Hi. Plenty of our customers cook every day and hate getting a knife out for one onion or two cloves of garlic. I'd like us to make a small manual chopper for them: food goes underneath, you strike the top with your palm a few times, done. Onion, garlic, nuts, herbs. More strokes should chop finer, so the cuts mustn't keep landing in the same lines, and nobody should have to twist anything between strokes. It should hold at least 120 ml, let people see how fine the food is, and also work straight on their own chopping board. It has to come back up by itself and not lift the food with it.

It has to stand on a shelf with 250 mm of clear height, be no more than 95 mm across so that a smaller hand can hold it, and weigh under 350 g. An empty press shouldn't need more than 40 N. Some people will hit it hard, say 250 N, and not in the middle. It will see onion juice, lemon, nut oil and hot washing-up water. For washing it should come apart by hand into five pieces at most. Whatever touches food must meet EU 1935/2004 and 10/2011. It lives on the worktop beside kettles and toasters, so I want it to look like bright metal, not a plastic gadget.

We're planning 200,000 a year, and parts plus assembly should come to about €3.50. We're an ordinary housewares firm: our own toolroom, presses, moulding machines and assembly benches, with the usual suppliers nearby for castings, glass, wire goods, rubber, turned and cold-formed parts, plating, painting and fasteners.

## Design

**What a palm and an onion ask for**

The brief's hard blow is 250 N. I design for 300 N, landing up to 20 mm off the axis. The other loads are small: the return spring, and food clinging to the blade as it rises.

Half an onion needs height as well as volume. At the full 95 mm, the bore would be about 84 mm and 120 ml would need only 22 mm of depth, which is too shallow for half an onion. I choose a bore of 73.9 mm and 35 mm under the raised edge: 4,290 mm² × 35 mm = 150 ml. The widest point, the cup's collar, is then 85 mm.

**A tube with a floor that comes off**

A closed beaker would be one piece fewer, but it can't work on a chopping board. So the cup is open at both ends and clicks into a shallow tray. Its foot stands on the tray's floor, so the blade's 35 mm stroke ends on the tray or on a board alike. The edge itself is the lower stop. A stop above the floor would leave the last layer uncut.

**One folded blade**

A crossed grid holds each cube of food on four sides and clogs. Parallel runs release it more easily. Six separate strips would mean 1.2 million blades a year to place in a mould, so the cost aim favours one strip folded five times. It is 0.6 mm spring stainless 301, 52 mm tall, with about 335 mm of edge in runs that average 9 mm apart. It reaches 33.3 mm from the axis, 3.6 mm short of the cup's wall.

The outer runs are up to 43 mm long and held by a fold at one end only. At 0.4 mm, such a run would buckle under 73,000 MPa × 0.4³ / 43 = 109 N spread along it. At 0.6 mm it takes 367 N.

**Turning the blade without asking the user**

A screw thread in the neck would turn the blade during the cut and turn it back on the way up, so the next cut would land in the same place. A ratchet with sprung pawls adds small springs to fit. I use the action of a ballpoint pen, with two rigid mouldings.

A fixed ring has 15 pawls. A sleeve keyed to the blade has five long and five short ribs, half a step apart. Going down, the long ribs meet the pawls' upper ramps and turn the blade 12 degrees, finishing after 13.4 mm. In the last 6 mm coming up, the short ribs meet the lower ramps and add another 12. The lower ramps are steeper, 20 degrees off the axis against 25, because only the spring drives them.

A step of 24 degrees doesn't divide into 180, so fifteen strokes cut in fifteen directions. The knob swivels on the blade's rod, so it needn't turn under the palm.

**Spring and sleeve share one length**

The spring sits 71.7 mm long around the sleeve. Set end to end, the two would lose 37 mm of overlap and make the chopper 257 mm tall, over the shelf limit. Nested, it is 220 mm.

The spring is 1.6 mm stainless wire, 26.5 mm across with seven working coils, at about 0.53 N/mm. Its free length is 96.5 mm, so it gives 0.53 × 24.8 = 13 N at rest and 0.53 × 59.8 = 32 N at the floor.

**The path of a blow**

The blow goes from cap to plunger, down the plunger's inner tube, through the sleeve and into the carrier that holds the blade. The tightest bearing on the way to the carrier is the sleeve's notched foot: 300 N / 43 mm² = 7 MPa, which acetal and PP can take.

Something that won't cut can lie under one outer run alone. I estimate that a carrier of plain PP would then start to yield from about 140 N. So it is PP with 30% glass fibre, which holds about 80 MPa where plain PP holds 33: 140 × 80 / 33 = 339 N.

A stainless rod 7 mm across ties the carrier to the plunger. If it alone took a blow 20 mm off centre, it would see 6,000 N·mm / 33.7 mm³ = 178 MPa, below the 205 MPa or so at which even soft 304 yields. Six ribs in the neck guide the plunger with 0.2 mm of play a side. The pawl ring guides the sleeve with 0.2 mm at rest and, because of the sleeve's draft, 0.4 mm at the floor.

**Getting the food off**

A plate with a slot in the blade's shape lies loose on a step in the cup, under the bell's rim. At rest the edge still hangs 6.8 mm below it, so the blade never leaves the slot and carries the plate round at each step. A fixed plate couldn't turn with the blade.

**A bright bell within the weight**

Bell and neck hold about 60 cm³ of material. In die-cast zinc at half the thickness they would weigh nearly 200 g, against 63 g in ABS, and take the chopper past 350 g. A drawn steel shell would be light enough, but it needs a second piece inside for guides, stop and lock. Chrome-plated ABS does all of it in one moulding, which also serves the cost.

The cup is SAN: clear, stiff, and better than polystyrene against oils. Tray, stripper and plunger are PP, the tray clear; the carrier is PP with 30% glass fibre. The cap is chromed ABS like the bell, as a black one would show plastic on top. The pawl ring is PA6 and the sleeve acetal, a pair that slides well.

**Making 200,000 a year**

The plastic pieces are injection moulded.
- Sleeve, pawl ring and stripper draw straight, without slides.
- The cup's steps widen upward to free the core. Windows under its locking ledges let steel through to form them.
- Bell and cap have rounded edges for the plating. The cap's hooks are masked from it, as it would crack when they flex.
- The blade is cropped from coil and ground while flat, then folded and pierced.
- The rod is cold headed, with its clip groove rolled.
- Blade and rod go into the carrier's mould as inserts, so nothing is riveted or glued.

Washer (DIN 125, for M7) and clip (DIN 6799, size 6) are bought.

**Putting it together**

1. Mould the carrier over blade and rod, then slide the sleeve down the rod.
2. Snap the pawl ring into the bell from above and lower the bell over the sleeve. The ramps turn it into place.
3. Drop in the spring, press the plunger down on it, and fit washer and clip in plain sight.
4. Snap on the cap.
5. Turn the head blade up, lay on the stripper, twist on the cup and push on the tray.

**Check against the brief**

- Height 250 mm: met, 220 mm.
- Width 95 mm: met, 85 mm.
- Mass 350 g: to be weighed. By estimate the pieces come to 322 g, with the spring as 11 g of wire, and the plating to 15 g: 337 g. A blade of 0.7 mm would add 335 × 52 × 0.1 = 1,742 mm³ of steel, or 14 g, and pass the limit.
- Volume 120 ml: met, 150 ml.
- Seeing the food: met. A black tray's rim would hide the lowest 10.5 mm from the side, so a small amount would be seen only from above, at a slant through the cup. The tray is clear PP instead, though scores will show more.
- Use on a board: met.
- Five pieces for washing: met with four (head, stripper, cup, tray). The head is rinsed whole.
- Fresh cuts without twisting: to be tested in food. The ramps give a whole step at any stroke over 13.4 mm, but food taller than about 21 mm, such as half an onion, meets the blade before it has finished turning.
- Empty press 40 N: to be tested. The spring takes 32 N, which leaves 8 N for friction.
- Return and wiping: to be tested. Food that wedges hard has to be freed by lifting the knob, which misses the brief: if the test shows it, a stronger spring within the 40 N or a wider slot has to be worked out.
- Blow of 250 N: missed in one case. If something small that won't cut lies under an outer run's free end alone, I estimate that this end bows from about 367 / 3 = 122 N, and it may stay bent. A lip folded at each free end, with room for it in the stripper, has to be worked out. Along a whole outer run, the blade takes over 300 N by the sum above, but the carrier does so only away from the lines where two flows of plastic meet. Glass-filled PP can lose about half its strength there, which would leave 339 / 2 = 170 N. The gate has to be placed so that these lines miss the loaded sections; then both are to be tested with 300 N under one outer run. Spread along the edge, the blow is carried. A blow wholly on the cap's rim is to be tested.
- Food contact: PP (glass-filled in the carrier), SAN and stainless steel touch the food, and splashes can reach the plated bell; migration is to be tested.
- Juice, lemon, nut oil and hot water: not shown. Cup and cap hooks are to be tested for cracks under strain in oil, and all pieces in juice, lemon and hot washing-up water. PA6 swells in water, so whether the pawl ring's 0.2 mm of play in its seat is enough has to be worked out.
- Bright metal look: met in part. Bell, neck and cap are chromed; the plunger between them is black plastic. May it stay black? The cap's hooks are stiffer in ABS than they would be in PP, so their snap is to be tested.
- Cost €3.50: not costed; pieces, plating and assembly have to be priced before release. The single blade, the index without small springs, the one-piece bell and the bought clip serve it.

Hard blows will score the tray, as a knife does a board. The cup's windows can let splashes out; if a trial with wet food shows it, they need a screen inside. With cup and stripper off, the edge stands 18 mm below the bell's rim, and 54 mm if the knob is pressed right down, so it needs care at the sink. The instructions have the cup twisted back on, without stripper and tray, before the head is rinsed and brushed. The edge then rests 35 mm inside the cup's foot, though pressing the knob right down still bares it; rinsing this way has to be tested.

**A bare edge and two free ends**

The model that follows doesn't yet have the lips on the blade's free ends. They hold up its release, and so do the carrier's gate, the pawl ring's play, the pricing and the tests of blade and carrier, of the cap and of rinsing with the cup on.

design.py (build123d, millimetres) builds the pieces and their assembly, and ends with product, the parts list, where each made piece names the folder of its shop programs. Its other words: bodies: what moves as one, the first standing still; joins: how the copies of a body hold; joints: a tree, each at 0 in the pose drawn; holds_by: the pair that keeps a setting, or hand, or load; stops: copies that meet at the end of a range; followers: pushed along until they touch; springs: their two ends; order: each copy with the way it comes from, and how far; show: about six seconds of the product at work; pushed: stays until it is moved on; yearly: how many are made in a year; spec: the ratings, loads, sizes and flows of such a product; turn: leaves its place by turning; lead: screwed in along its way.

FILE: design.py
from math import copysign, cos, degrees, radians, sin, sqrt, tan

from build123d import *

# Sizes that end in _Z are heights above the worktop.
HEIGHT, DIAMETER = 220, 85
DRAFT, CORE_DRAFT = 0.6, 1.1  # degrees, on long moulded walls and inside the bell
PLAY, WIDE_PLAY = 0.2, 0.3  # a side, between small mouldings and between large ones
UP = Vector(0, 0, 1)

# Tray
TRAY_D, TRAY_H, LIP_D, LIP_H = 81, 13, 84, 1.5
FLOOR, DIMPLE_D, DIMPLE_H = 2.5, 10, 0.8  # the dimple keeps the gate's stub off the worktop
BUMPS, BUMP_ARC, BUMP_Z, BUMP_H, BUMP_W = 3, 10, 9.5, 0.6, 4  # bumps in the rim click into a groove round the cup's foot

# Cup
CUP_D, CUP_WALL, STEP_D, COLLAR_WALL = 77.5, 1.8, 81, 1.5
STEP_Z, COLLAR_Z, RIM_Z = 42.5, 53.5, 62
SEAT_Z, SHELF_Z = STEP_Z + CUP_WALL, COLLAR_Z + COLLAR_WALL
COLLAR_R = DIAMETER / 2 - COLLAR_WALL

# Bayonet: three ledges in the collar, three L-shaped ribs on the housing
CATCHES, CATCH_AT, LEDGE_ARC, LEDGE_W, LEDGE_H = 3, -58, 40, 1.1, 3
TWIST, RIB_ARC, UPRIGHT_ARC, LEAD_IN = 30, 28, 4, 1.5
FULL_TWIST = 360 / CATCHES - LEDGE_ARC - UPRIGHT_ARC  # the upright meets the next ledge
DETENT_AT, DETENT_H, DETENT_OVAL = 15, 0.6, (1, 2.2)  # pips that spring the collar out by 0.3 as they pass
LEDGE_R = COLLAR_R - LEDGE_W

# Housing
WALL, FLANGE_H, SHOULDER_Z, SHOULDER_SLOPE, SHOULDER_R = 2.1, 2.5, 120.5, 27, 7
BELL_D, NECK_D, NECK_Z = 79.8, 39, 163
STOP_Z, WEB_Z, WEB_T, WELL_R, WELL_WALL = 100, 105, 3, 16.75, 2
GUIDES, GUIDE_W = 6, 0.4  # ribs in the neck, whose narrow crests stay parallel where the bore has draft
SLOTS, SLOT_R, KEY_W = 6, 15.8, 4  # two slots in the web key the pawl ring and the others drain the neck
SKIRT_R, SKIRT_Z = LEDGE_R - WIDE_PLAY, SHELF_Z + WIDE_PLAY
DETENT_R = SKIRT_R + DETENT_H - DETENT_OVAL[0]

# Stripper
STRIPPER_D, STRIPPER_H = 76.8, 10.4
STRIPPER_T, STRIPPER_WALL, SLOT_W, FINGER_RIB_W, FINGER_RIB_H = 2, 1.7, 2.4, 1.5, 7
SLOT_MOUTH = 3.6  # leads the blade in from above
GATE_Y, GATE_DIMPLE_D, DIMPLE_TAPER = -31, 7, 60  # the gate's stub lies in a dimple underneath, clear of the cup

# Blade: six runs and five folds
EDGE_Z, BLADE_AT, FOLD_PITCH, FOLD_W, BEND_R = 37.5, -128, 9, 5.6, 2.6
FOLD_TIPS, FRONT_END = (24, -31, 33, -31, 24), (-19, 25.5)
BACK_END = (-13, -25)  # shorter, so that the stripper won't go on upside down
BLADE_T, BLADE_H, BEVEL, EDGE_LAND = 0.6, 52, 15, 0.04  # bevelled on both sides
EMBED, KEY_HOLE_D = 6, 2.5  # a hole in each fold
STROKE = EDGE_Z - FLOOR

# Carrier
CARRIER_D, CARRIER_T, ROOT_W, HUB_D, HUB_H = 70, 3, 3.2, 13, 50
GUSSETS, GUSSET_T, STOP_ARC = 6, 2.2, 30
CARRIER_Z = EDGE_Z + BLADE_H
ROD_Z = CARRIER_Z + CARRIER_T

# Index: the sleeve's long ribs and short ribs stand half a step apart, and enter the fixed pawls by turns.
# A step is one pawl, 24 degrees. Each set is cammed on by half of it: the long ribs in the first 14 mm going down, the short ones in the last 6 mm coming up.
PAWLS, RIBS, TOOTH_ARC = 15, 5, 11
TIP_ARC, TIP_H = 2, 0.6  # a bevel behind each tip makes it a point, so that after a part stroke the ribs slip back between the pawls
BARREL_R, RIB_R, PAWL_R, RING_R = 8.5, 10.9, 8.9, 13.25
UP_RAMP, DOWN_RAMP, LAND_H = 4.2, 3.3, 2  # heights; the ramps stand 20 and 25 degrees off the axis
DWELL, FREE_DROP = 0.5, 6.8  # at rest: short ribs past the lower ramps, long ribs above the pawls
EAR_ARC, EAR_H, BARB_ARC, BARB_H = 60, 3.5, 30, 0.6
RING_Z, EAR_Z = WEB_Z - UP_RAMP, WEB_Z + WEB_T
SHORT_RIB_Z, LONG_RIB_Z = WEB_Z + DWELL, WEB_Z + LAND_H + DOWN_RAMP + FREE_DROP + DOWN_RAMP  # where their ramps end
SPIGOT_D, SPIGOT_H, SNUG = 12, 6, 0.05

# Plunger, cap and spring; the plunger turns freely on the rod and on the sleeve's spigot
PLUNGER_D, CAP_D, CAP_H, DOME_R, CAP_EDGE_R, CAP_RIM_R, CAP_TAPER = 32.5, 48, 11.5, 90, 4, 0.5, 4
PLUNGER_Z, PLUNGER_TOP_Z, PLUNGER_WALL, DECK_T, END_PLAY, SWIVEL_PLAY = 148, 212.5, 2, 3, 0.5, 0.1
FINS, FIN_T, SPRING_TOP_Z = 6, 1, 182  # fins tie the plunger's two tubes and seat the spring
CAP_WALL, SEAT_RINGS, HOOKS, HOOK_ARC, SNAP_Z, SNAP_H, SNAP_WALL = 2, (8.5, 14), 4, 45, 210.2, 0.5, 1.2
SPRING_D, SPRING_WIRE, SPRING_COILS, SPRING_FREE = 26.5, 1.6, 7, 96.5  # spring-hard wire: 13 N at rest, 32 N at the floor
SPRING_Z, SLEEVE_TOP_Z, CAP_Z = WEB_Z + LAND_H + DOWN_RAMP, PLUNGER_Z - END_PLAY, HEIGHT - CAP_H
SPRING_FITTED, GUIDE_R = SPRING_TOP_Z - SPRING_Z, PLUNGER_D / 2 + PLAY

# Rod; its end takes a DIN 125 washer for M7 and has the groove of a DIN 6799 E-clip, size 6
ROD_D, HEAD_D, HEAD_H, ROD_END = 7, 10, 2, 1.5
WASHER_D, WASHER_BORE, WASHER_T, CLIP_D, CLIP_T, GROOVE_D, GROOVE_W = 14, 7.4, 1.6, 12, 0.7, 6, 0.75
CLIP_Z = PLUNGER_TOP_Z + WASHER_T
ROD_L = CLIP_Z + CLIP_T + ROD_END - ROD_Z


def lean(height, angle=DRAFT):
    return height * tan(radians(angle))


def polar(r, angle):
    return Vector(r * cos(radians(angle)), r * sin(radians(angle)))


def profile(*corners, z0=0, at=0):
    """A half section to revolve, from corners (r, z) or (r, z, fillet); z0 becomes the piece's zero."""
    with BuildSketch(Plane.XZ.rotated((0, 0, at))) as section:
        Polygon(*[(c[0], c[1] - z0) for c in corners], align=None)
        for r, z, radius in (c for c in corners if len(c) == 3):
            fillet(section.vertices().sort_by_distance((r, z - z0))[0], radius)
    return section.sketch


def blade_path():
    """The blade's middle line; each fold has a short flat at its tip, on which the punch for its hole lands"""
    folds = [(tip, row * FOLD_PITCH + side * FOLD_W / 2) for row, tip in enumerate(FOLD_TIPS, -2) for side in (-1, 1)]
    with BuildLine() as path:
        FilletPolyline(BACK_END, *folds, FRONT_END, radius=BEND_R)
    return path.wire()


def blade_band(width):
    """A band of even width along the blade, with round ends."""
    band = Face(blade_path().offset_2d(width / 2))
    return band if band.normal_at().Z > 0 else -band


def tooth(inner, outer, *corners):
    """A pawl or rib with radial flanks, from corners (angle, z)."""
    with BuildPart() as solid:
        for r in (inner, outer):
            with BuildSketch(Plane.YZ.offset(r)):
                Polygon(*[(r * tan(radians(angle)), z) for angle, z in corners], align=None)
        loft(ruled=True)
    return solid.part


def bump(slack=0):
    """Section of the tray's bumps, or of their groove in the cup: ramps both ways, so that a hand puts the tray on and takes it off."""
    foot = CUP_D / 2 + lean(BUMP_Z - FLOOR)
    crest, back = foot - BUMP_H - slack, foot + WIDE_PLAY + 0.1
    return [(back, BUMP_Z - BUMP_W / 2 - slack), (back, BUMP_Z + BUMP_W / 2 + slack), (crest, BUMP_Z + 0.4), (crest, BUMP_Z - 0.4)]


def make_tray():
    r, bore = TRAY_D / 2, CUP_D / 2 + WIDE_PLAY
    with BuildPart() as tray:
        revolve(profile((0, DIMPLE_H), (DIMPLE_D / 2 - 2, DIMPLE_H, 2), (DIMPLE_D / 2, 0, 2), (r, 0, 1.5),
                        (r + lean(TRAY_H), TRAY_H - LIP_H - 0.5, 0.8), (LIP_D / 2, TRAY_H - LIP_H, 0.5), (LIP_D / 2, TRAY_H, 0.5),
                        (bore + lean(TRAY_H - FLOOR), TRAY_H, 0.5), (bore, FLOOR, 0.4), (0, FLOOR)), Axis.Z)
        for at in range(0, 360, 360 // BUMPS):
            revolve(profile(*bump(), at=at), Axis.Z, BUMP_ARC)
    return tray.part


def ledge_windows():
    """Openings under the ledges for the steel that forms them, which also shaves the step below"""
    top, low = RIM_Z - LEDGE_H, STEP_Z - 1
    with BuildPart() as windows:
        for i in range(CATCHES):
            revolve(profile((LEDGE_R - lean(top - low), low), (COLLAR_R + lean(top - low), low), (COLLAR_R, top), (LEDGE_R, top),
                            z0=FLOOR, at=CATCH_AT - LEDGE_ARC / 2 + i * 360 / CATCHES), Axis.Z, LEDGE_ARC)
    return windows.part


def cup_inside():
    """The cup's bore, from the rim down."""
    bore, step = CUP_D / 2 - CUP_WALL, STEP_D / 2 - CUP_WALL
    return [(COLLAR_R, RIM_Z), (COLLAR_R - lean(RIM_Z - SHELF_Z), SHELF_Z, 0.4), (step, SHELF_Z), (step - lean(SHELF_Z - SEAT_Z), SEAT_Z, 0.4),
            (bore + lean(SEAT_Z - FLOOR), SEAT_Z), (bore, FLOOR)]


def make_cup():
    r, step, collar = CUP_D / 2, STEP_D / 2, DIAMETER / 2
    with BuildPart() as cup:
        revolve(profile((r, FLOOR, 0.4), (r + lean(STEP_Z - FLOOR), STEP_Z, 0.4), (step - lean(COLLAR_Z - STEP_Z), STEP_Z, 0.8), (step, COLLAR_Z, 0.4),
                        (collar - lean(RIM_Z - COLLAR_Z), COLLAR_Z, 1), (collar, RIM_Z), *cup_inside(), z0=FLOOR), Axis.Z)
        for i in range(CATCHES):
            revolve(profile((LEDGE_R, RIM_Z - LEDGE_H), (COLLAR_R + 0.5, RIM_Z - LEDGE_H), (COLLAR_R + 0.5, RIM_Z), (LEDGE_R + lean(LEDGE_H), RIM_Z),
                            z0=FLOOR, at=CATCH_AT - LEDGE_ARC / 2 + i * 360 / CATCHES), Axis.Z, LEDGE_ARC)
        add(ledge_windows(), mode=Mode.SUBTRACT)
        revolve(profile(*bump(0.05), z0=FLOOR), Axis.Z, mode=Mode.SUBTRACT)
        with BuildSketch(Plane.XY.offset(RIM_Z - LEDGE_H - FLOOR)):  # seats of the detents
            with PolarLocations(DETENT_R, CATCHES, CATCH_AT + DETENT_AT):
                Ellipse(DETENT_OVAL[0] + 0.05, DETENT_OVAL[1] + PLAY)
        extrude(amount=LEDGE_H, mode=Mode.SUBTRACT)
    return cup.part


def housing_inside():
    """The inside of the bell, from the web to the rim; a collar under the web is the top stop"""
    well, bore = WELL_R + WELL_WALL, SKIRT_R - WALL
    roof = lambda r: SHOULDER_Z - WALL / cos(radians(SHOULDER_SLOPE)) - lean(r - NECK_D / 2, SHOULDER_SLOPE)
    top = bore - lean(roof(bore - 1) - SKIRT_Z, CORE_DRAFT)
    return [(0, WEB_Z), (WELL_R, WEB_Z), (WELL_R + lean(WEB_Z - STOP_Z, 1), STOP_Z), (well, STOP_Z),
            (well + lean(roof(well) - STOP_Z), roof(well), 0.6), (top, roof(top), SHOULDER_R - WALL), (bore, SKIRT_Z)]


def bayonet_rib():
    """One L-shaped rib with its lead-in and detent; the face of the upright that stops the twist lies at angle 0."""
    inner, outer, top = SKIRT_R - 1.5, COLLAR_R - WIDE_PLAY, RIM_Z - LEDGE_H - WIDE_PLAY - SKIRT_Z
    with BuildPart() as rib:
        revolve(profile((inner, 0), (outer, 0), (outer, top), (inner, top), at=-RIB_ARC), Axis.Z, RIB_ARC)
        chamfer(rib.edges().sort_by_distance(polar(SKIRT_R, -RIB_ARC) + UP * top)[0], LEAD_IN)
        revolve(profile((inner, 0), (outer, 0), (outer, RIM_Z - SKIRT_Z), (inner, RIM_Z - SKIRT_Z)), Axis.Z, UPRIGHT_ARC)
        with BuildSketch(Plane.XY.offset(top)):
            with PolarLocations(DETENT_R, 1, DETENT_AT - LEDGE_ARC / 2):
                Ellipse(*DETENT_OVAL)
        extrude(amount=RIM_Z - SKIRT_Z - top)
    return rib.part


def guide_rib():
    """One rib for the plunger; its flanks have the draft."""
    with BuildPart() as guide:
        for z in (EAR_Z, NECK_Z - 1):
            half = GUIDE_W / 2 + lean(NECK_Z - 1 - z, CORE_DRAFT)
            with BuildSketch(Plane.XY.offset(z - SKIRT_Z)):
                Polygon((GUIDE_R, -half), (GUIDE_R + 1.5, -half - 1), (GUIDE_R + 1.5, half + 1), (GUIDE_R, half), align=None)
        loft()
    return guide.part


def make_housing():
    neck, bore, flange = NECK_D / 2, WELL_R, DIAMETER / 2
    corner_z = SHOULDER_Z - lean(SKIRT_R - neck - 1, SHOULDER_SLOPE)
    with BuildPart() as housing:
        revolve(profile((SKIRT_R, SKIRT_Z), (SKIRT_R, RIM_Z), (flange, RIM_Z), (flange, RIM_Z + FLANGE_H, 1.6), (BELL_D / 2, RIM_Z + FLANGE_H, 0.8),
                        (BELL_D / 2 - lean(corner_z - RIM_Z), corner_z, SHOULDER_R), (neck + lean(NECK_Z - SHOULDER_Z), SHOULDER_Z, 1), (neck, NECK_Z, 1.2),
                        (bore + lean(NECK_Z - EAR_Z), NECK_Z, 0.5), (bore, EAR_Z, 0.4), (0, EAR_Z), *housing_inside(), z0=SKIRT_Z), Axis.Z)
        with PolarLocations(0, GUIDES, BLADE_AT + 180 / GUIDES):
            add(guide_rib())
        with BuildSketch(Plane.XY.offset(WEB_Z - SKIRT_Z)):  # the pawl ring's seat
            Circle(RING_R + PLAY)
            with PolarLocations(0, SLOTS // 2, BLADE_AT):
                RectangleRounded(2 * SLOT_R + PLAY, KEY_W + PLAY, 0.5)
        extrude(amount=WEB_T, mode=Mode.SUBTRACT)
        with PolarLocations(0, CATCHES, CATCH_AT + LEDGE_ARC / 2):
            add(bayonet_rib())
    return housing.part


def make_stripper():
    r = STRIPPER_D / 2
    bore = r - STRIPPER_WALL
    with BuildPart() as stripper:
        revolve(profile((0, 0), (r - lean(STRIPPER_H), 0, 0.4), (r, STRIPPER_H), (bore, STRIPPER_H),
                        (bore - lean(STRIPPER_H), STRIPPER_T, 0.6), (0, STRIPPER_T)), Axis.Z)
        with BuildSketch(Plane.XY.offset(STRIPPER_T)):  # a rib along each finger
            for row, tip in enumerate(FOLD_TIPS, -2):
                y = row * FOLD_PITCH
                root, end = -copysign(sqrt(bore**2 - y**2), tip), tip - copysign(2 * FOLD_W, tip)
                with Locations(((root + end) / 2, y)):
                    SlotCenterToCenter(abs(end - root), FINGER_RIB_W)
        extrude(amount=FINGER_RIB_H, taper=1)
        with BuildSketch(Pos(0, GATE_Y, STRIPPER_T)):  # a pad over the dimple keeps the wall even
            Circle(GATE_DIMPLE_D / 2 + STRIPPER_T / 2)
        extrude(amount=DIMPLE_H, taper=DIMPLE_TAPER)
        with BuildSketch(Pos(0, GATE_Y)):
            Circle(GATE_DIMPLE_D / 2)
        extrude(amount=DIMPLE_H, taper=DIMPLE_TAPER, mode=Mode.SUBTRACT)
        loft([blade_band(SLOT_W), Pos(0, 0, STRIPPER_T) * blade_band(SLOT_MOUTH)], ruled=True, mode=Mode.SUBTRACT)
    return stripper.part


def strip(path):
    """The ground strip, folded along a path."""
    half, land = BLADE_T / 2, EDGE_LAND / 2
    rise = (half - land) / tan(radians(BEVEL))
    with BuildPart() as folded:
        with BuildSketch(Plane(path @ 0, x_dir=(path % 0).cross(UP), z_dir=-(path % 0))):
            Polygon((-land, 0), (land, 0), (half, rise), (half, BLADE_H), (-half, BLADE_H), (-half, rise), align=None)
        sweep(path=path)
    return folded.part


def key_holes():
    """The carrier's plastic flows through a hole in each fold."""
    return [(tip, row * FOLD_PITCH, BLADE_H - EMBED / 2) for row, tip in enumerate(FOLD_TIPS, -2)]


def make_blade():
    with BuildPart() as blade:
        add(strip(blade_path()))
        with Locations(*key_holes()):
            Cylinder(KEY_HOLE_D / 2, BEND_R, rotation=(0, 90, 0), mode=Mode.SUBTRACT)
    return blade.part


def make_rod():
    r, groove = ROD_D / 2, ROD_L - ROD_END
    with BuildPart() as rod:
        revolve(profile((0, 0), (HEAD_D / 2, 0, 0.4), (HEAD_D / 2, HEAD_H, 0.4), (r, HEAD_H, 0.4), (r, groove - GROOVE_W), (GROOVE_D / 2, groove - GROOVE_W),
                        (GROOVE_D / 2, groove), (r, groove), (r, ROD_L, 0.4), (0, ROD_L)), Axis.Z)
    return rod.part


def gussets(slack=0):
    """The carrier's gussets, standing on z = 0, or the notches by which the sleeve drives them."""
    with BuildPart() as ribs:
        with BuildSketch():
            with PolarLocations(0, GUSSETS // 2, 90):
                Rectangle(CARRIER_D - 4, GUSSET_T + 2 * slack)
        extrude(amount=STOP_Z - ROD_Z + 4 * slack, taper=1)
    return ribs.part


def carrier_body():
    """The carrier without the room that blade and rod take."""
    r, hub, stop, top = CARRIER_D / 2, HUB_D / 2, STOP_Z - CARRIER_Z, CARRIER_T + HUB_H
    with BuildPart() as body:
        revolve(profile((0, 0), (r, 0), (r - lean(CARRIER_T, 1), CARRIER_T, 0.8), (hub, CARRIER_T, 0.3), (hub - lean(HUB_H), top, 0.8), (0, top)), Axis.Z)
        extrude(blade_band(ROOT_W), EMBED, dir=(0, 0, -1), taper=1)  # the root that holds the blade
        with Locations((0, 0, CARRIER_T)):
            add(gussets())
        revolve(profile((NECK_D / 2, stop), (r, CARRIER_T + 0.5), (r, stop)), Axis.Z, mode=Mode.SUBTRACT)
        inner, outer, foot = WELL_R, WELL_R + WELL_WALL, lean(stop - CARRIER_T, 1)
        with BuildSketch(Plane.XY.offset(CARRIER_T)):  # pads meet the housing's top stop; water runs off between them
            with PolarLocations(0, GUSSETS, 90):
                SlotArc(CenterArc((0, 0), (inner + outer) / 2, -STOP_ARC / 2, STOP_ARC, mode=Mode.PRIVATE), WELL_WALL + 2 * foot)
        extrude(amount=stop - CARRIER_T, taper=1)
    return body.part


def carrier_inserts():
    return [Pos(0, 0, -BLADE_H) * make_blade(), Pos(0, 0, CARRIER_T) * make_rod()]


def make_carrier():
    with BuildPart() as carrier:
        add(carrier_body())
        add(carrier_inserts(), mode=Mode.SUBTRACT)
    return carrier.part


def sleeve_inside():
    """The sleeve's bore, from the spigot down to the foot."""
    hub, rod, roof = HUB_D / 2 + SNUG, ROD_D / 2 + SNUG, SLEEVE_TOP_Z - DECK_T
    return [(rod, SLEEVE_TOP_Z + SPIGOT_H), (rod + lean(SPIGOT_H + DECK_T), roof), (hub - lean(roof - ROD_Z), roof, 0.8), (hub, ROD_Z, 0.4)]


def lanes(r):
    """The barrel is widest at the long ribs' ramps; in these lanes its draft runs on down to the short ribs' ramps."""
    lane = profile((BARREL_R - 1, LONG_RIB_Z), (r, LONG_RIB_Z), (r + lean(LONG_RIB_Z - SHORT_RIB_Z), SHORT_RIB_Z), (BARREL_R - 1, SHORT_RIB_Z), z0=ROD_Z, at=90 / RIBS)
    with BuildPart() as strips:
        with PolarLocations(0, RIBS):
            add(revolve(lane, Axis.Z, 180 / RIBS, mode=Mode.PRIVATE))
    return strips.part


def sleeve_rib(shoulder, tip, end):
    """A rib of the sleeve: its ramp runs from the shoulder to the tip on its leading side, and it has draft both ways from the shoulder."""
    half, heel = TOOTH_ARC / 2, tip + copysign(TIP_H, shoulder - tip)
    at_heel, at_end = (half - degrees(lean(abs(z - shoulder)) / BARREL_R) for z in (heel, end))
    with BuildPart() as solid:
        add(tooth(BARREL_R - 1, RIB_R + 1, (-half, shoulder), (half - TIP_ARC, tip), (at_heel, heel), (half, shoulder), (at_end, end), (-at_end, end)))
        revolve(profile((0, tip), *((RIB_R - lean(abs(z - shoulder)), z) for z in (tip, shoulder, end)), (0, end), at=180), Axis.Z, mode=Mode.INTERSECT)
    return solid.part


def make_index_sleeve():
    spigot = SPIGOT_D / 2
    with BuildPart() as sleeve:
        revolve(profile((BARREL_R - lean(LONG_RIB_Z - ROD_Z), ROD_Z), (BARREL_R, LONG_RIB_Z), (BARREL_R - lean(SLEEVE_TOP_Z - LONG_RIB_Z), SLEEVE_TOP_Z),
                        (spigot, SLEEVE_TOP_Z), (spigot - lean(SPIGOT_H), SLEEVE_TOP_Z + SPIGOT_H, 0.8), *sleeve_inside(), z0=ROD_Z), Axis.Z)
        add(lanes(BARREL_R + 0.02))
        with Locations((0, 0, -ROD_Z)):
            with PolarLocations(0, RIBS):  # at rest the long ribs stand over the pawls
                add(sleeve_rib(LONG_RIB_Z, LONG_RIB_Z - DOWN_RAMP, SLEEVE_TOP_Z))
            with PolarLocations(0, RIBS, 180 / RIBS):  # and the short ones between them
                add(sleeve_rib(SHORT_RIB_Z, SHORT_RIB_Z + UP_RAMP, RING_Z))
        add(gussets(SNUG), mode=Mode.SUBTRACT)
    return sleeve.part

def make_pawl_ring():
    half, bore, ear, hook = TOOTH_ARC / 2, RIB_R + PLAY, GUIDE_R - PLAY, WEB_Z - PLAY / 2
    low, high, top = UP_RAMP, UP_RAMP + LAND_H, SPRING_Z - RING_Z
    with BuildPart() as ring:
        revolve(profile((bore + 0.3, RING_Z), (RING_R - 0.4, RING_Z), (RING_R, hook), (RING_R, SPRING_Z), (bore + 0.3, SPRING_Z), (bore, WEB_Z + LAND_H), (bore, WEB_Z), z0=RING_Z), Axis.Z)
        with PolarLocations(0, PAWLS):
            add(tooth(PAWL_R, bore + 0.5, (-half, TIP_H), (TIP_ARC - half, 0), (half, low), (half, high), (TIP_ARC - half, top), (-half, top - TIP_H)))
        for at in (0, 180):  # ears lie on the web and centre the spring; barbs catch under the web
            revolve(profile((RING_R - 1, EAR_Z), (ear, EAR_Z), (ear, EAR_Z + EAR_H, 0.5), (RING_R + PLAY, EAR_Z + EAR_H, 0.5), (RING_R + PLAY, SPRING_Z),
                            (RING_R - 1, SPRING_Z), z0=RING_Z, at=at - EAR_ARC / 2), Axis.Z, EAR_ARC)
            revolve(profile((RING_R - 0.4, RING_Z), (RING_R + BARB_H, hook - 0.5), (RING_R + BARB_H, hook), (RING_R - 0.4, hook),
                            z0=RING_Z, at=at + 90 - BARB_ARC / 2), Axis.Z, BARB_ARC)
        with BuildSketch(Plane.XY.offset(WEB_Z - RING_Z)):  # keys
            RectangleRounded(2 * SLOT_R, KEY_W, 0.5)
            Circle(RING_R - 1, mode=Mode.SUBTRACT)
        extrude(amount=WEB_T)
    return ring.part


def make_plunger():
    r, tube, deck = PLUNGER_D / 2, SPIGOT_D / 2 + SWIVEL_PLAY, PLUNGER_TOP_Z - DECK_T
    bore, draft = r - PLUNGER_WALL, lean(deck - PLUNGER_Z)
    with BuildPart() as plunger:
        revolve(profile((r, PLUNGER_Z, 0.6), (r, PLUNGER_TOP_Z, 0.6), (0, PLUNGER_TOP_Z), (0, deck), (tube - draft, deck, 0.8), (tube, PLUNGER_Z, 0.3),
                        (tube + PLUNGER_WALL, PLUNGER_Z), (tube + PLUNGER_WALL + draft, deck, 0.8), (bore - draft / 2, deck, 0.8), (bore + draft / 2, PLUNGER_Z),
                        z0=PLUNGER_Z), Axis.Z)
        with BuildSketch(Plane.XY.offset(SPRING_TOP_Z - PLUNGER_Z)):
            with PolarLocations((tube + r) / 2, FINS):
                Rectangle(bore - tube + 1, FIN_T)
        extrude(amount=deck - SPRING_TOP_Z, taper=-DRAFT)
        groove = profile((r, SNAP_Z - 1.6), (r, SNAP_Z + 0.6), (r - SNAP_H, SNAP_Z + 0.3), (r - SNAP_H, SNAP_Z - 0.5), z0=PLUNGER_Z)
        revolve(groove, Axis.Z, mode=Mode.SUBTRACT)  # for the cap's hooks
        Hole(ROD_D / 2 + SWIVEL_PLAY)
    return plunger.part


def dome(inset):
    """The cap's outside, or its inside at one wall's distance."""
    r, radius = CAP_D / 2 - inset, DOME_R - inset
    with BuildPart() as solid:
        with BuildSketch(Plane.XZ) as section:
            Polygon((0, 0), (r, 0), (r - lean(CAP_H, CAP_TAPER), CAP_H), (0, CAP_H), align=None)
            with Locations((0, CAP_H - DOME_R)):
                Circle(radius, mode=Mode.INTERSECT)
            fillet(section.vertices().sort_by_distance((r, CAP_H))[0], CAP_EDGE_R - inset)
        revolve(axis=Axis.Z)
    return solid.part


def make_cap():
    r, under = PLUNGER_D / 2 + 0.05, lambda at: HEIGHT - DOME_R + sqrt((DOME_R - CAP_WALL / 2) ** 2 - at**2)
    back, root = r + SNAP_WALL, under(r)
    with BuildPart() as cap:
        add(dome(0))
        add(dome(CAP_WALL), mode=Mode.SUBTRACT)
        fillet(cap.edges().group_by(Axis.Z)[0], CAP_RIM_R)  # the rim, rounded for the plating
        for at in SEAT_RINGS:  # they bear on the plunger's two tubes
            revolve(profile((at - 0.7, under(at)), (at - 0.6, PLUNGER_TOP_Z), (at + 0.6, PLUNGER_TOP_Z), (at + 0.7, under(at)), z0=CAP_Z), Axis.Z)
        barb = [(r + 0.05, SNAP_Z + 0.6), (r - SNAP_H, SNAP_Z + 0.3), (r - SNAP_H + 0.05, SNAP_Z - 0.4), (r, SNAP_Z - 1.5)]
        for at in range(0, 360, 360 // HOOKS):
            hook = profile((back - 0.15, SNAP_Z - 1.5), (back, root), (r - 0.05, root), *barb, z0=CAP_Z, at=at)
            revolve(hook, Axis.Z, HOOK_ARC)
    return cap.part


def make_spring():
    with BuildPart() as spring:
        with BuildSketch():
            Circle(SPRING_D / 2)
            Circle(SPRING_D / 2 - SPRING_WIRE, mode=Mode.SUBTRACT)
        extrude(amount=SPRING_FITTED)
    return spring.part


def make_washer():
    with BuildPart() as washer:
        with BuildSketch():
            Circle(WASHER_D / 2)
            Circle(WASHER_BORE / 2, mode=Mode.SUBTRACT)
        extrude(amount=WASHER_T)
    return washer.part


def make_clip():
    with BuildPart() as clip:
        with BuildSketch():
            Circle(CLIP_D / 2)
            Circle(GROOVE_D / 2, mode=Mode.SUBTRACT)
            Rectangle(CLIP_D, 0.88 * GROOVE_D, align=(Align.MIN, Align.CENTER), mode=Mode.SUBTRACT)
        extrude(amount=CLIP_T)
    return clip.part


if __name__ == "__main__":
    assembly = Compound(children=[
        Location((0, 0, 0)) * make_tray(),  # Tray-1
        Location((0, 0, FLOOR)) * make_cup(),  # Cup-1
        Location((0, 0, SEAT_Z), BLADE_AT) * make_stripper(),  # Stripper-1
        Location((0, 0, SKIRT_Z)) * make_housing(),  # Housing-1
        Location((0, 0, EDGE_Z), BLADE_AT) * make_blade(),  # Blade-1
        Location((0, 0, CARRIER_Z), BLADE_AT) * make_carrier(),  # Carrier-1
        Location((0, 0, ROD_Z)) * make_rod(),  # Rod-1
        Location((0, 0, RING_Z), BLADE_AT) * make_pawl_ring(),  # Pawl ring-1
        Location((0, 0, ROD_Z), BLADE_AT) * make_index_sleeve(),  # Index sleeve-1
        Location((0, 0, SPRING_Z)) * make_spring(),  # Spring-1
        Location((0, 0, PLUNGER_Z)) * make_plunger(),  # Plunger-1
        Location((0, 0, PLUNGER_TOP_Z)) * make_washer(),  # Washer-1
        Location((0, 0, CLIP_Z)) * make_clip(),  # Clip-1
        Location((0, 0, CAP_Z)) * make_cap(),  # Cap-1
    ])

product = {
    "name": "Hand-press vegetable chopper",
    "yearly": 200000,
    "pieces": {
        "Tray": {"folder": "tray", "material": "PP", "finish": "clear"},
        "Cup": {"folder": "cup", "material": "SAN", "finish": "clear"},
        "Stripper": {"folder": "stripper", "material": "PP", "finish": "black plastic"},
        "Housing": {"folder": "housing", "material": "ABS", "finish": "chrome"},
        "Blade": {"folder": "blade", "material": "stainless spring steel 301", "finish": "stainless steel"},
        "Carrier": {"folder": "carrier", "material": "PP GF30", "finish": "black plastic"},
        "Rod": {"folder": "rod", "material": "stainless steel 304", "finish": "stainless steel"},
        "Pawl ring": {"folder": "pawl_ring", "material": "PA6", "finish": "white plastic"},
        "Index sleeve": {"folder": "index_sleeve", "material": "acetal (POM)", "finish": "white plastic"},
        "Spring": {"folder": "spring", "material": "stainless steel 304", "finish": "stainless steel"},
        "Plunger": {"folder": "plunger", "material": "PP", "finish": "black plastic"},
        "Cap": {"folder": "cap", "material": "ABS", "finish": "chrome"},
        "Washer": {"bought": "washer DIN 125 A 7.4 x 14 x 1.6", "material": "stainless steel 304", "finish": "stainless steel"},
        "Clip": {"bought": "DIN6799 6", "material": "stainless spring steel 301", "finish": "stainless steel"},
    },
    "bodies": {
        "bowl": ["Tray-1", "Cup-1"],
        "head": ["Housing-1", "Pawl ring-1"],
        "knob": ["Plunger-1", "Cap-1"],
        "ram": ["Blade-1", "Carrier-1", "Rod-1", "Index sleeve-1", "Washer-1", "Clip-1"],
        "stripper": ["Stripper-1"],
    },
    "joins": [["Cup-1", "Tray-1", "snap"], ["Pawl ring-1", "Housing-1", "snap"], ["Cap-1", "Plunger-1", "snap"],
              ["Carrier-1", "Blade-1", "overmould"], ["Carrier-1", "Rod-1", "overmould"]],
    "joints": [
        # Locked at 0 by the pips; from TWIST on, the head also lifts out of the cup
        {"name": "bayonet", "type": "hinge", "on": "bowl", "moves": "head", "at": [0, 0, RIM_Z], "axis": [0, 0, 1], "range": [0, FULL_TWIST], "holds_by": ["Housing-1", "Cup-1"]},
        {"name": "chop", "type": "turn-slide", "on": "head", "moves": "knob", "at": [0, 0, NECK_Z], "axis": [0, 0, 1], "range": {"slide": [-STROKE, 0], "turn": [0, 360]}},
        {"name": "twist", "type": "hinge", "on": "knob", "moves": "ram", "at": [0, 0, PLUNGER_Z], "axis": [0, 0, 1]},
        {"name": "wipe", "type": "hinge", "on": "bowl", "moves": "stripper", "at": [0, 0, SEAT_Z], "axis": [0, 0, 1]},
    ],
    "stops": [
        {"joint": "chop.slide", "at": -STROKE, "between": ["Blade-1", "Tray-1"]},
        {"joint": "chop.slide", "at": 0, "between": ["Carrier-1", "Housing-1"]},
        {"joint": "bayonet", "at": 0, "between": ["Housing-1", "Cup-1"]},
        {"joint": "bayonet", "at": FULL_TWIST, "between": ["Housing-1", "Cup-1"]},
    ],
    "followers": [
        {"joint": "twist", "between": ["Index sleeve-1", "Pawl ring-1"], "pushed": True},  # the ribs' ends on the pawls' ramps
        {"joint": "wipe", "between": ["Stripper-1", "Blade-1"], "pushed": True},  # the blade in its slot
    ],
    "springs": [{"copy": "Spring-1", "from": ["head", [0, 0, SPRING_Z]], "to": ["knob", [0, 0, SPRING_TOP_Z]]}],
    "order": [
        {"put": ["Blade-1", "Rod-1"]},
        {"put": ["Carrier-1"], "from": [0, 0, 1], "travel": 135},  # not put on but moulded over both
        {"put": ["Index sleeve-1"], "from": [0, 0, 1], "travel": 125},
        {"group": "bell", "steps": [{"put": ["Housing-1"]}, {"put": ["Pawl ring-1"], "from": [0, 0, 1], "travel": 65}]},
        {"put": ["@bell"], "path": [[0, 0, 6], [0, 0, 160]], "lead": 6 * 2 * PAWLS, "at": [0, 0, 0]},  # the ramps turn it half a step as it seats
        {"put": ["Spring-1"], "from": [0, 0, 1], "travel": 110},
        {"put": ["Plunger-1"], "from": [0, 0, 1], "travel": 70},
        {"put": ["Washer-1"], "from": [0, 0, 1], "travel": 10},
        {"put": ["Clip-1"], "from": [-1, 0, 0], "travel": 15},
        {"put": ["Cap-1"], "from": [0, 0, 1], "travel": 15},
        # From here on the head is held blade up, so that the stripper lies on the bell's rim until the cup shuts it in
        {"put": ["Stripper-1"], "from": [0, 0, -1], "travel": 20},
        {"put": ["Cup-1"], "turn": {"at": [0, 0, 0], "axis": [0, 0, 1], "angle": -TWIST}, "from": [0, 0, -1], "travel": 30},
        {"put": ["Tray-1"], "from": [0, 0, -1], "travel": 15},
    ],
    "show": [{"move": {"chop.slide": to}, "seconds": 1} for to in (-STROKE, 0) * 3],
    "spec": {"size": [DIAMETER, DIAMETER, HEIGHT], "grams": 337, "loads": [{"joint": "chop.slide", "newtons": 300}]},
}
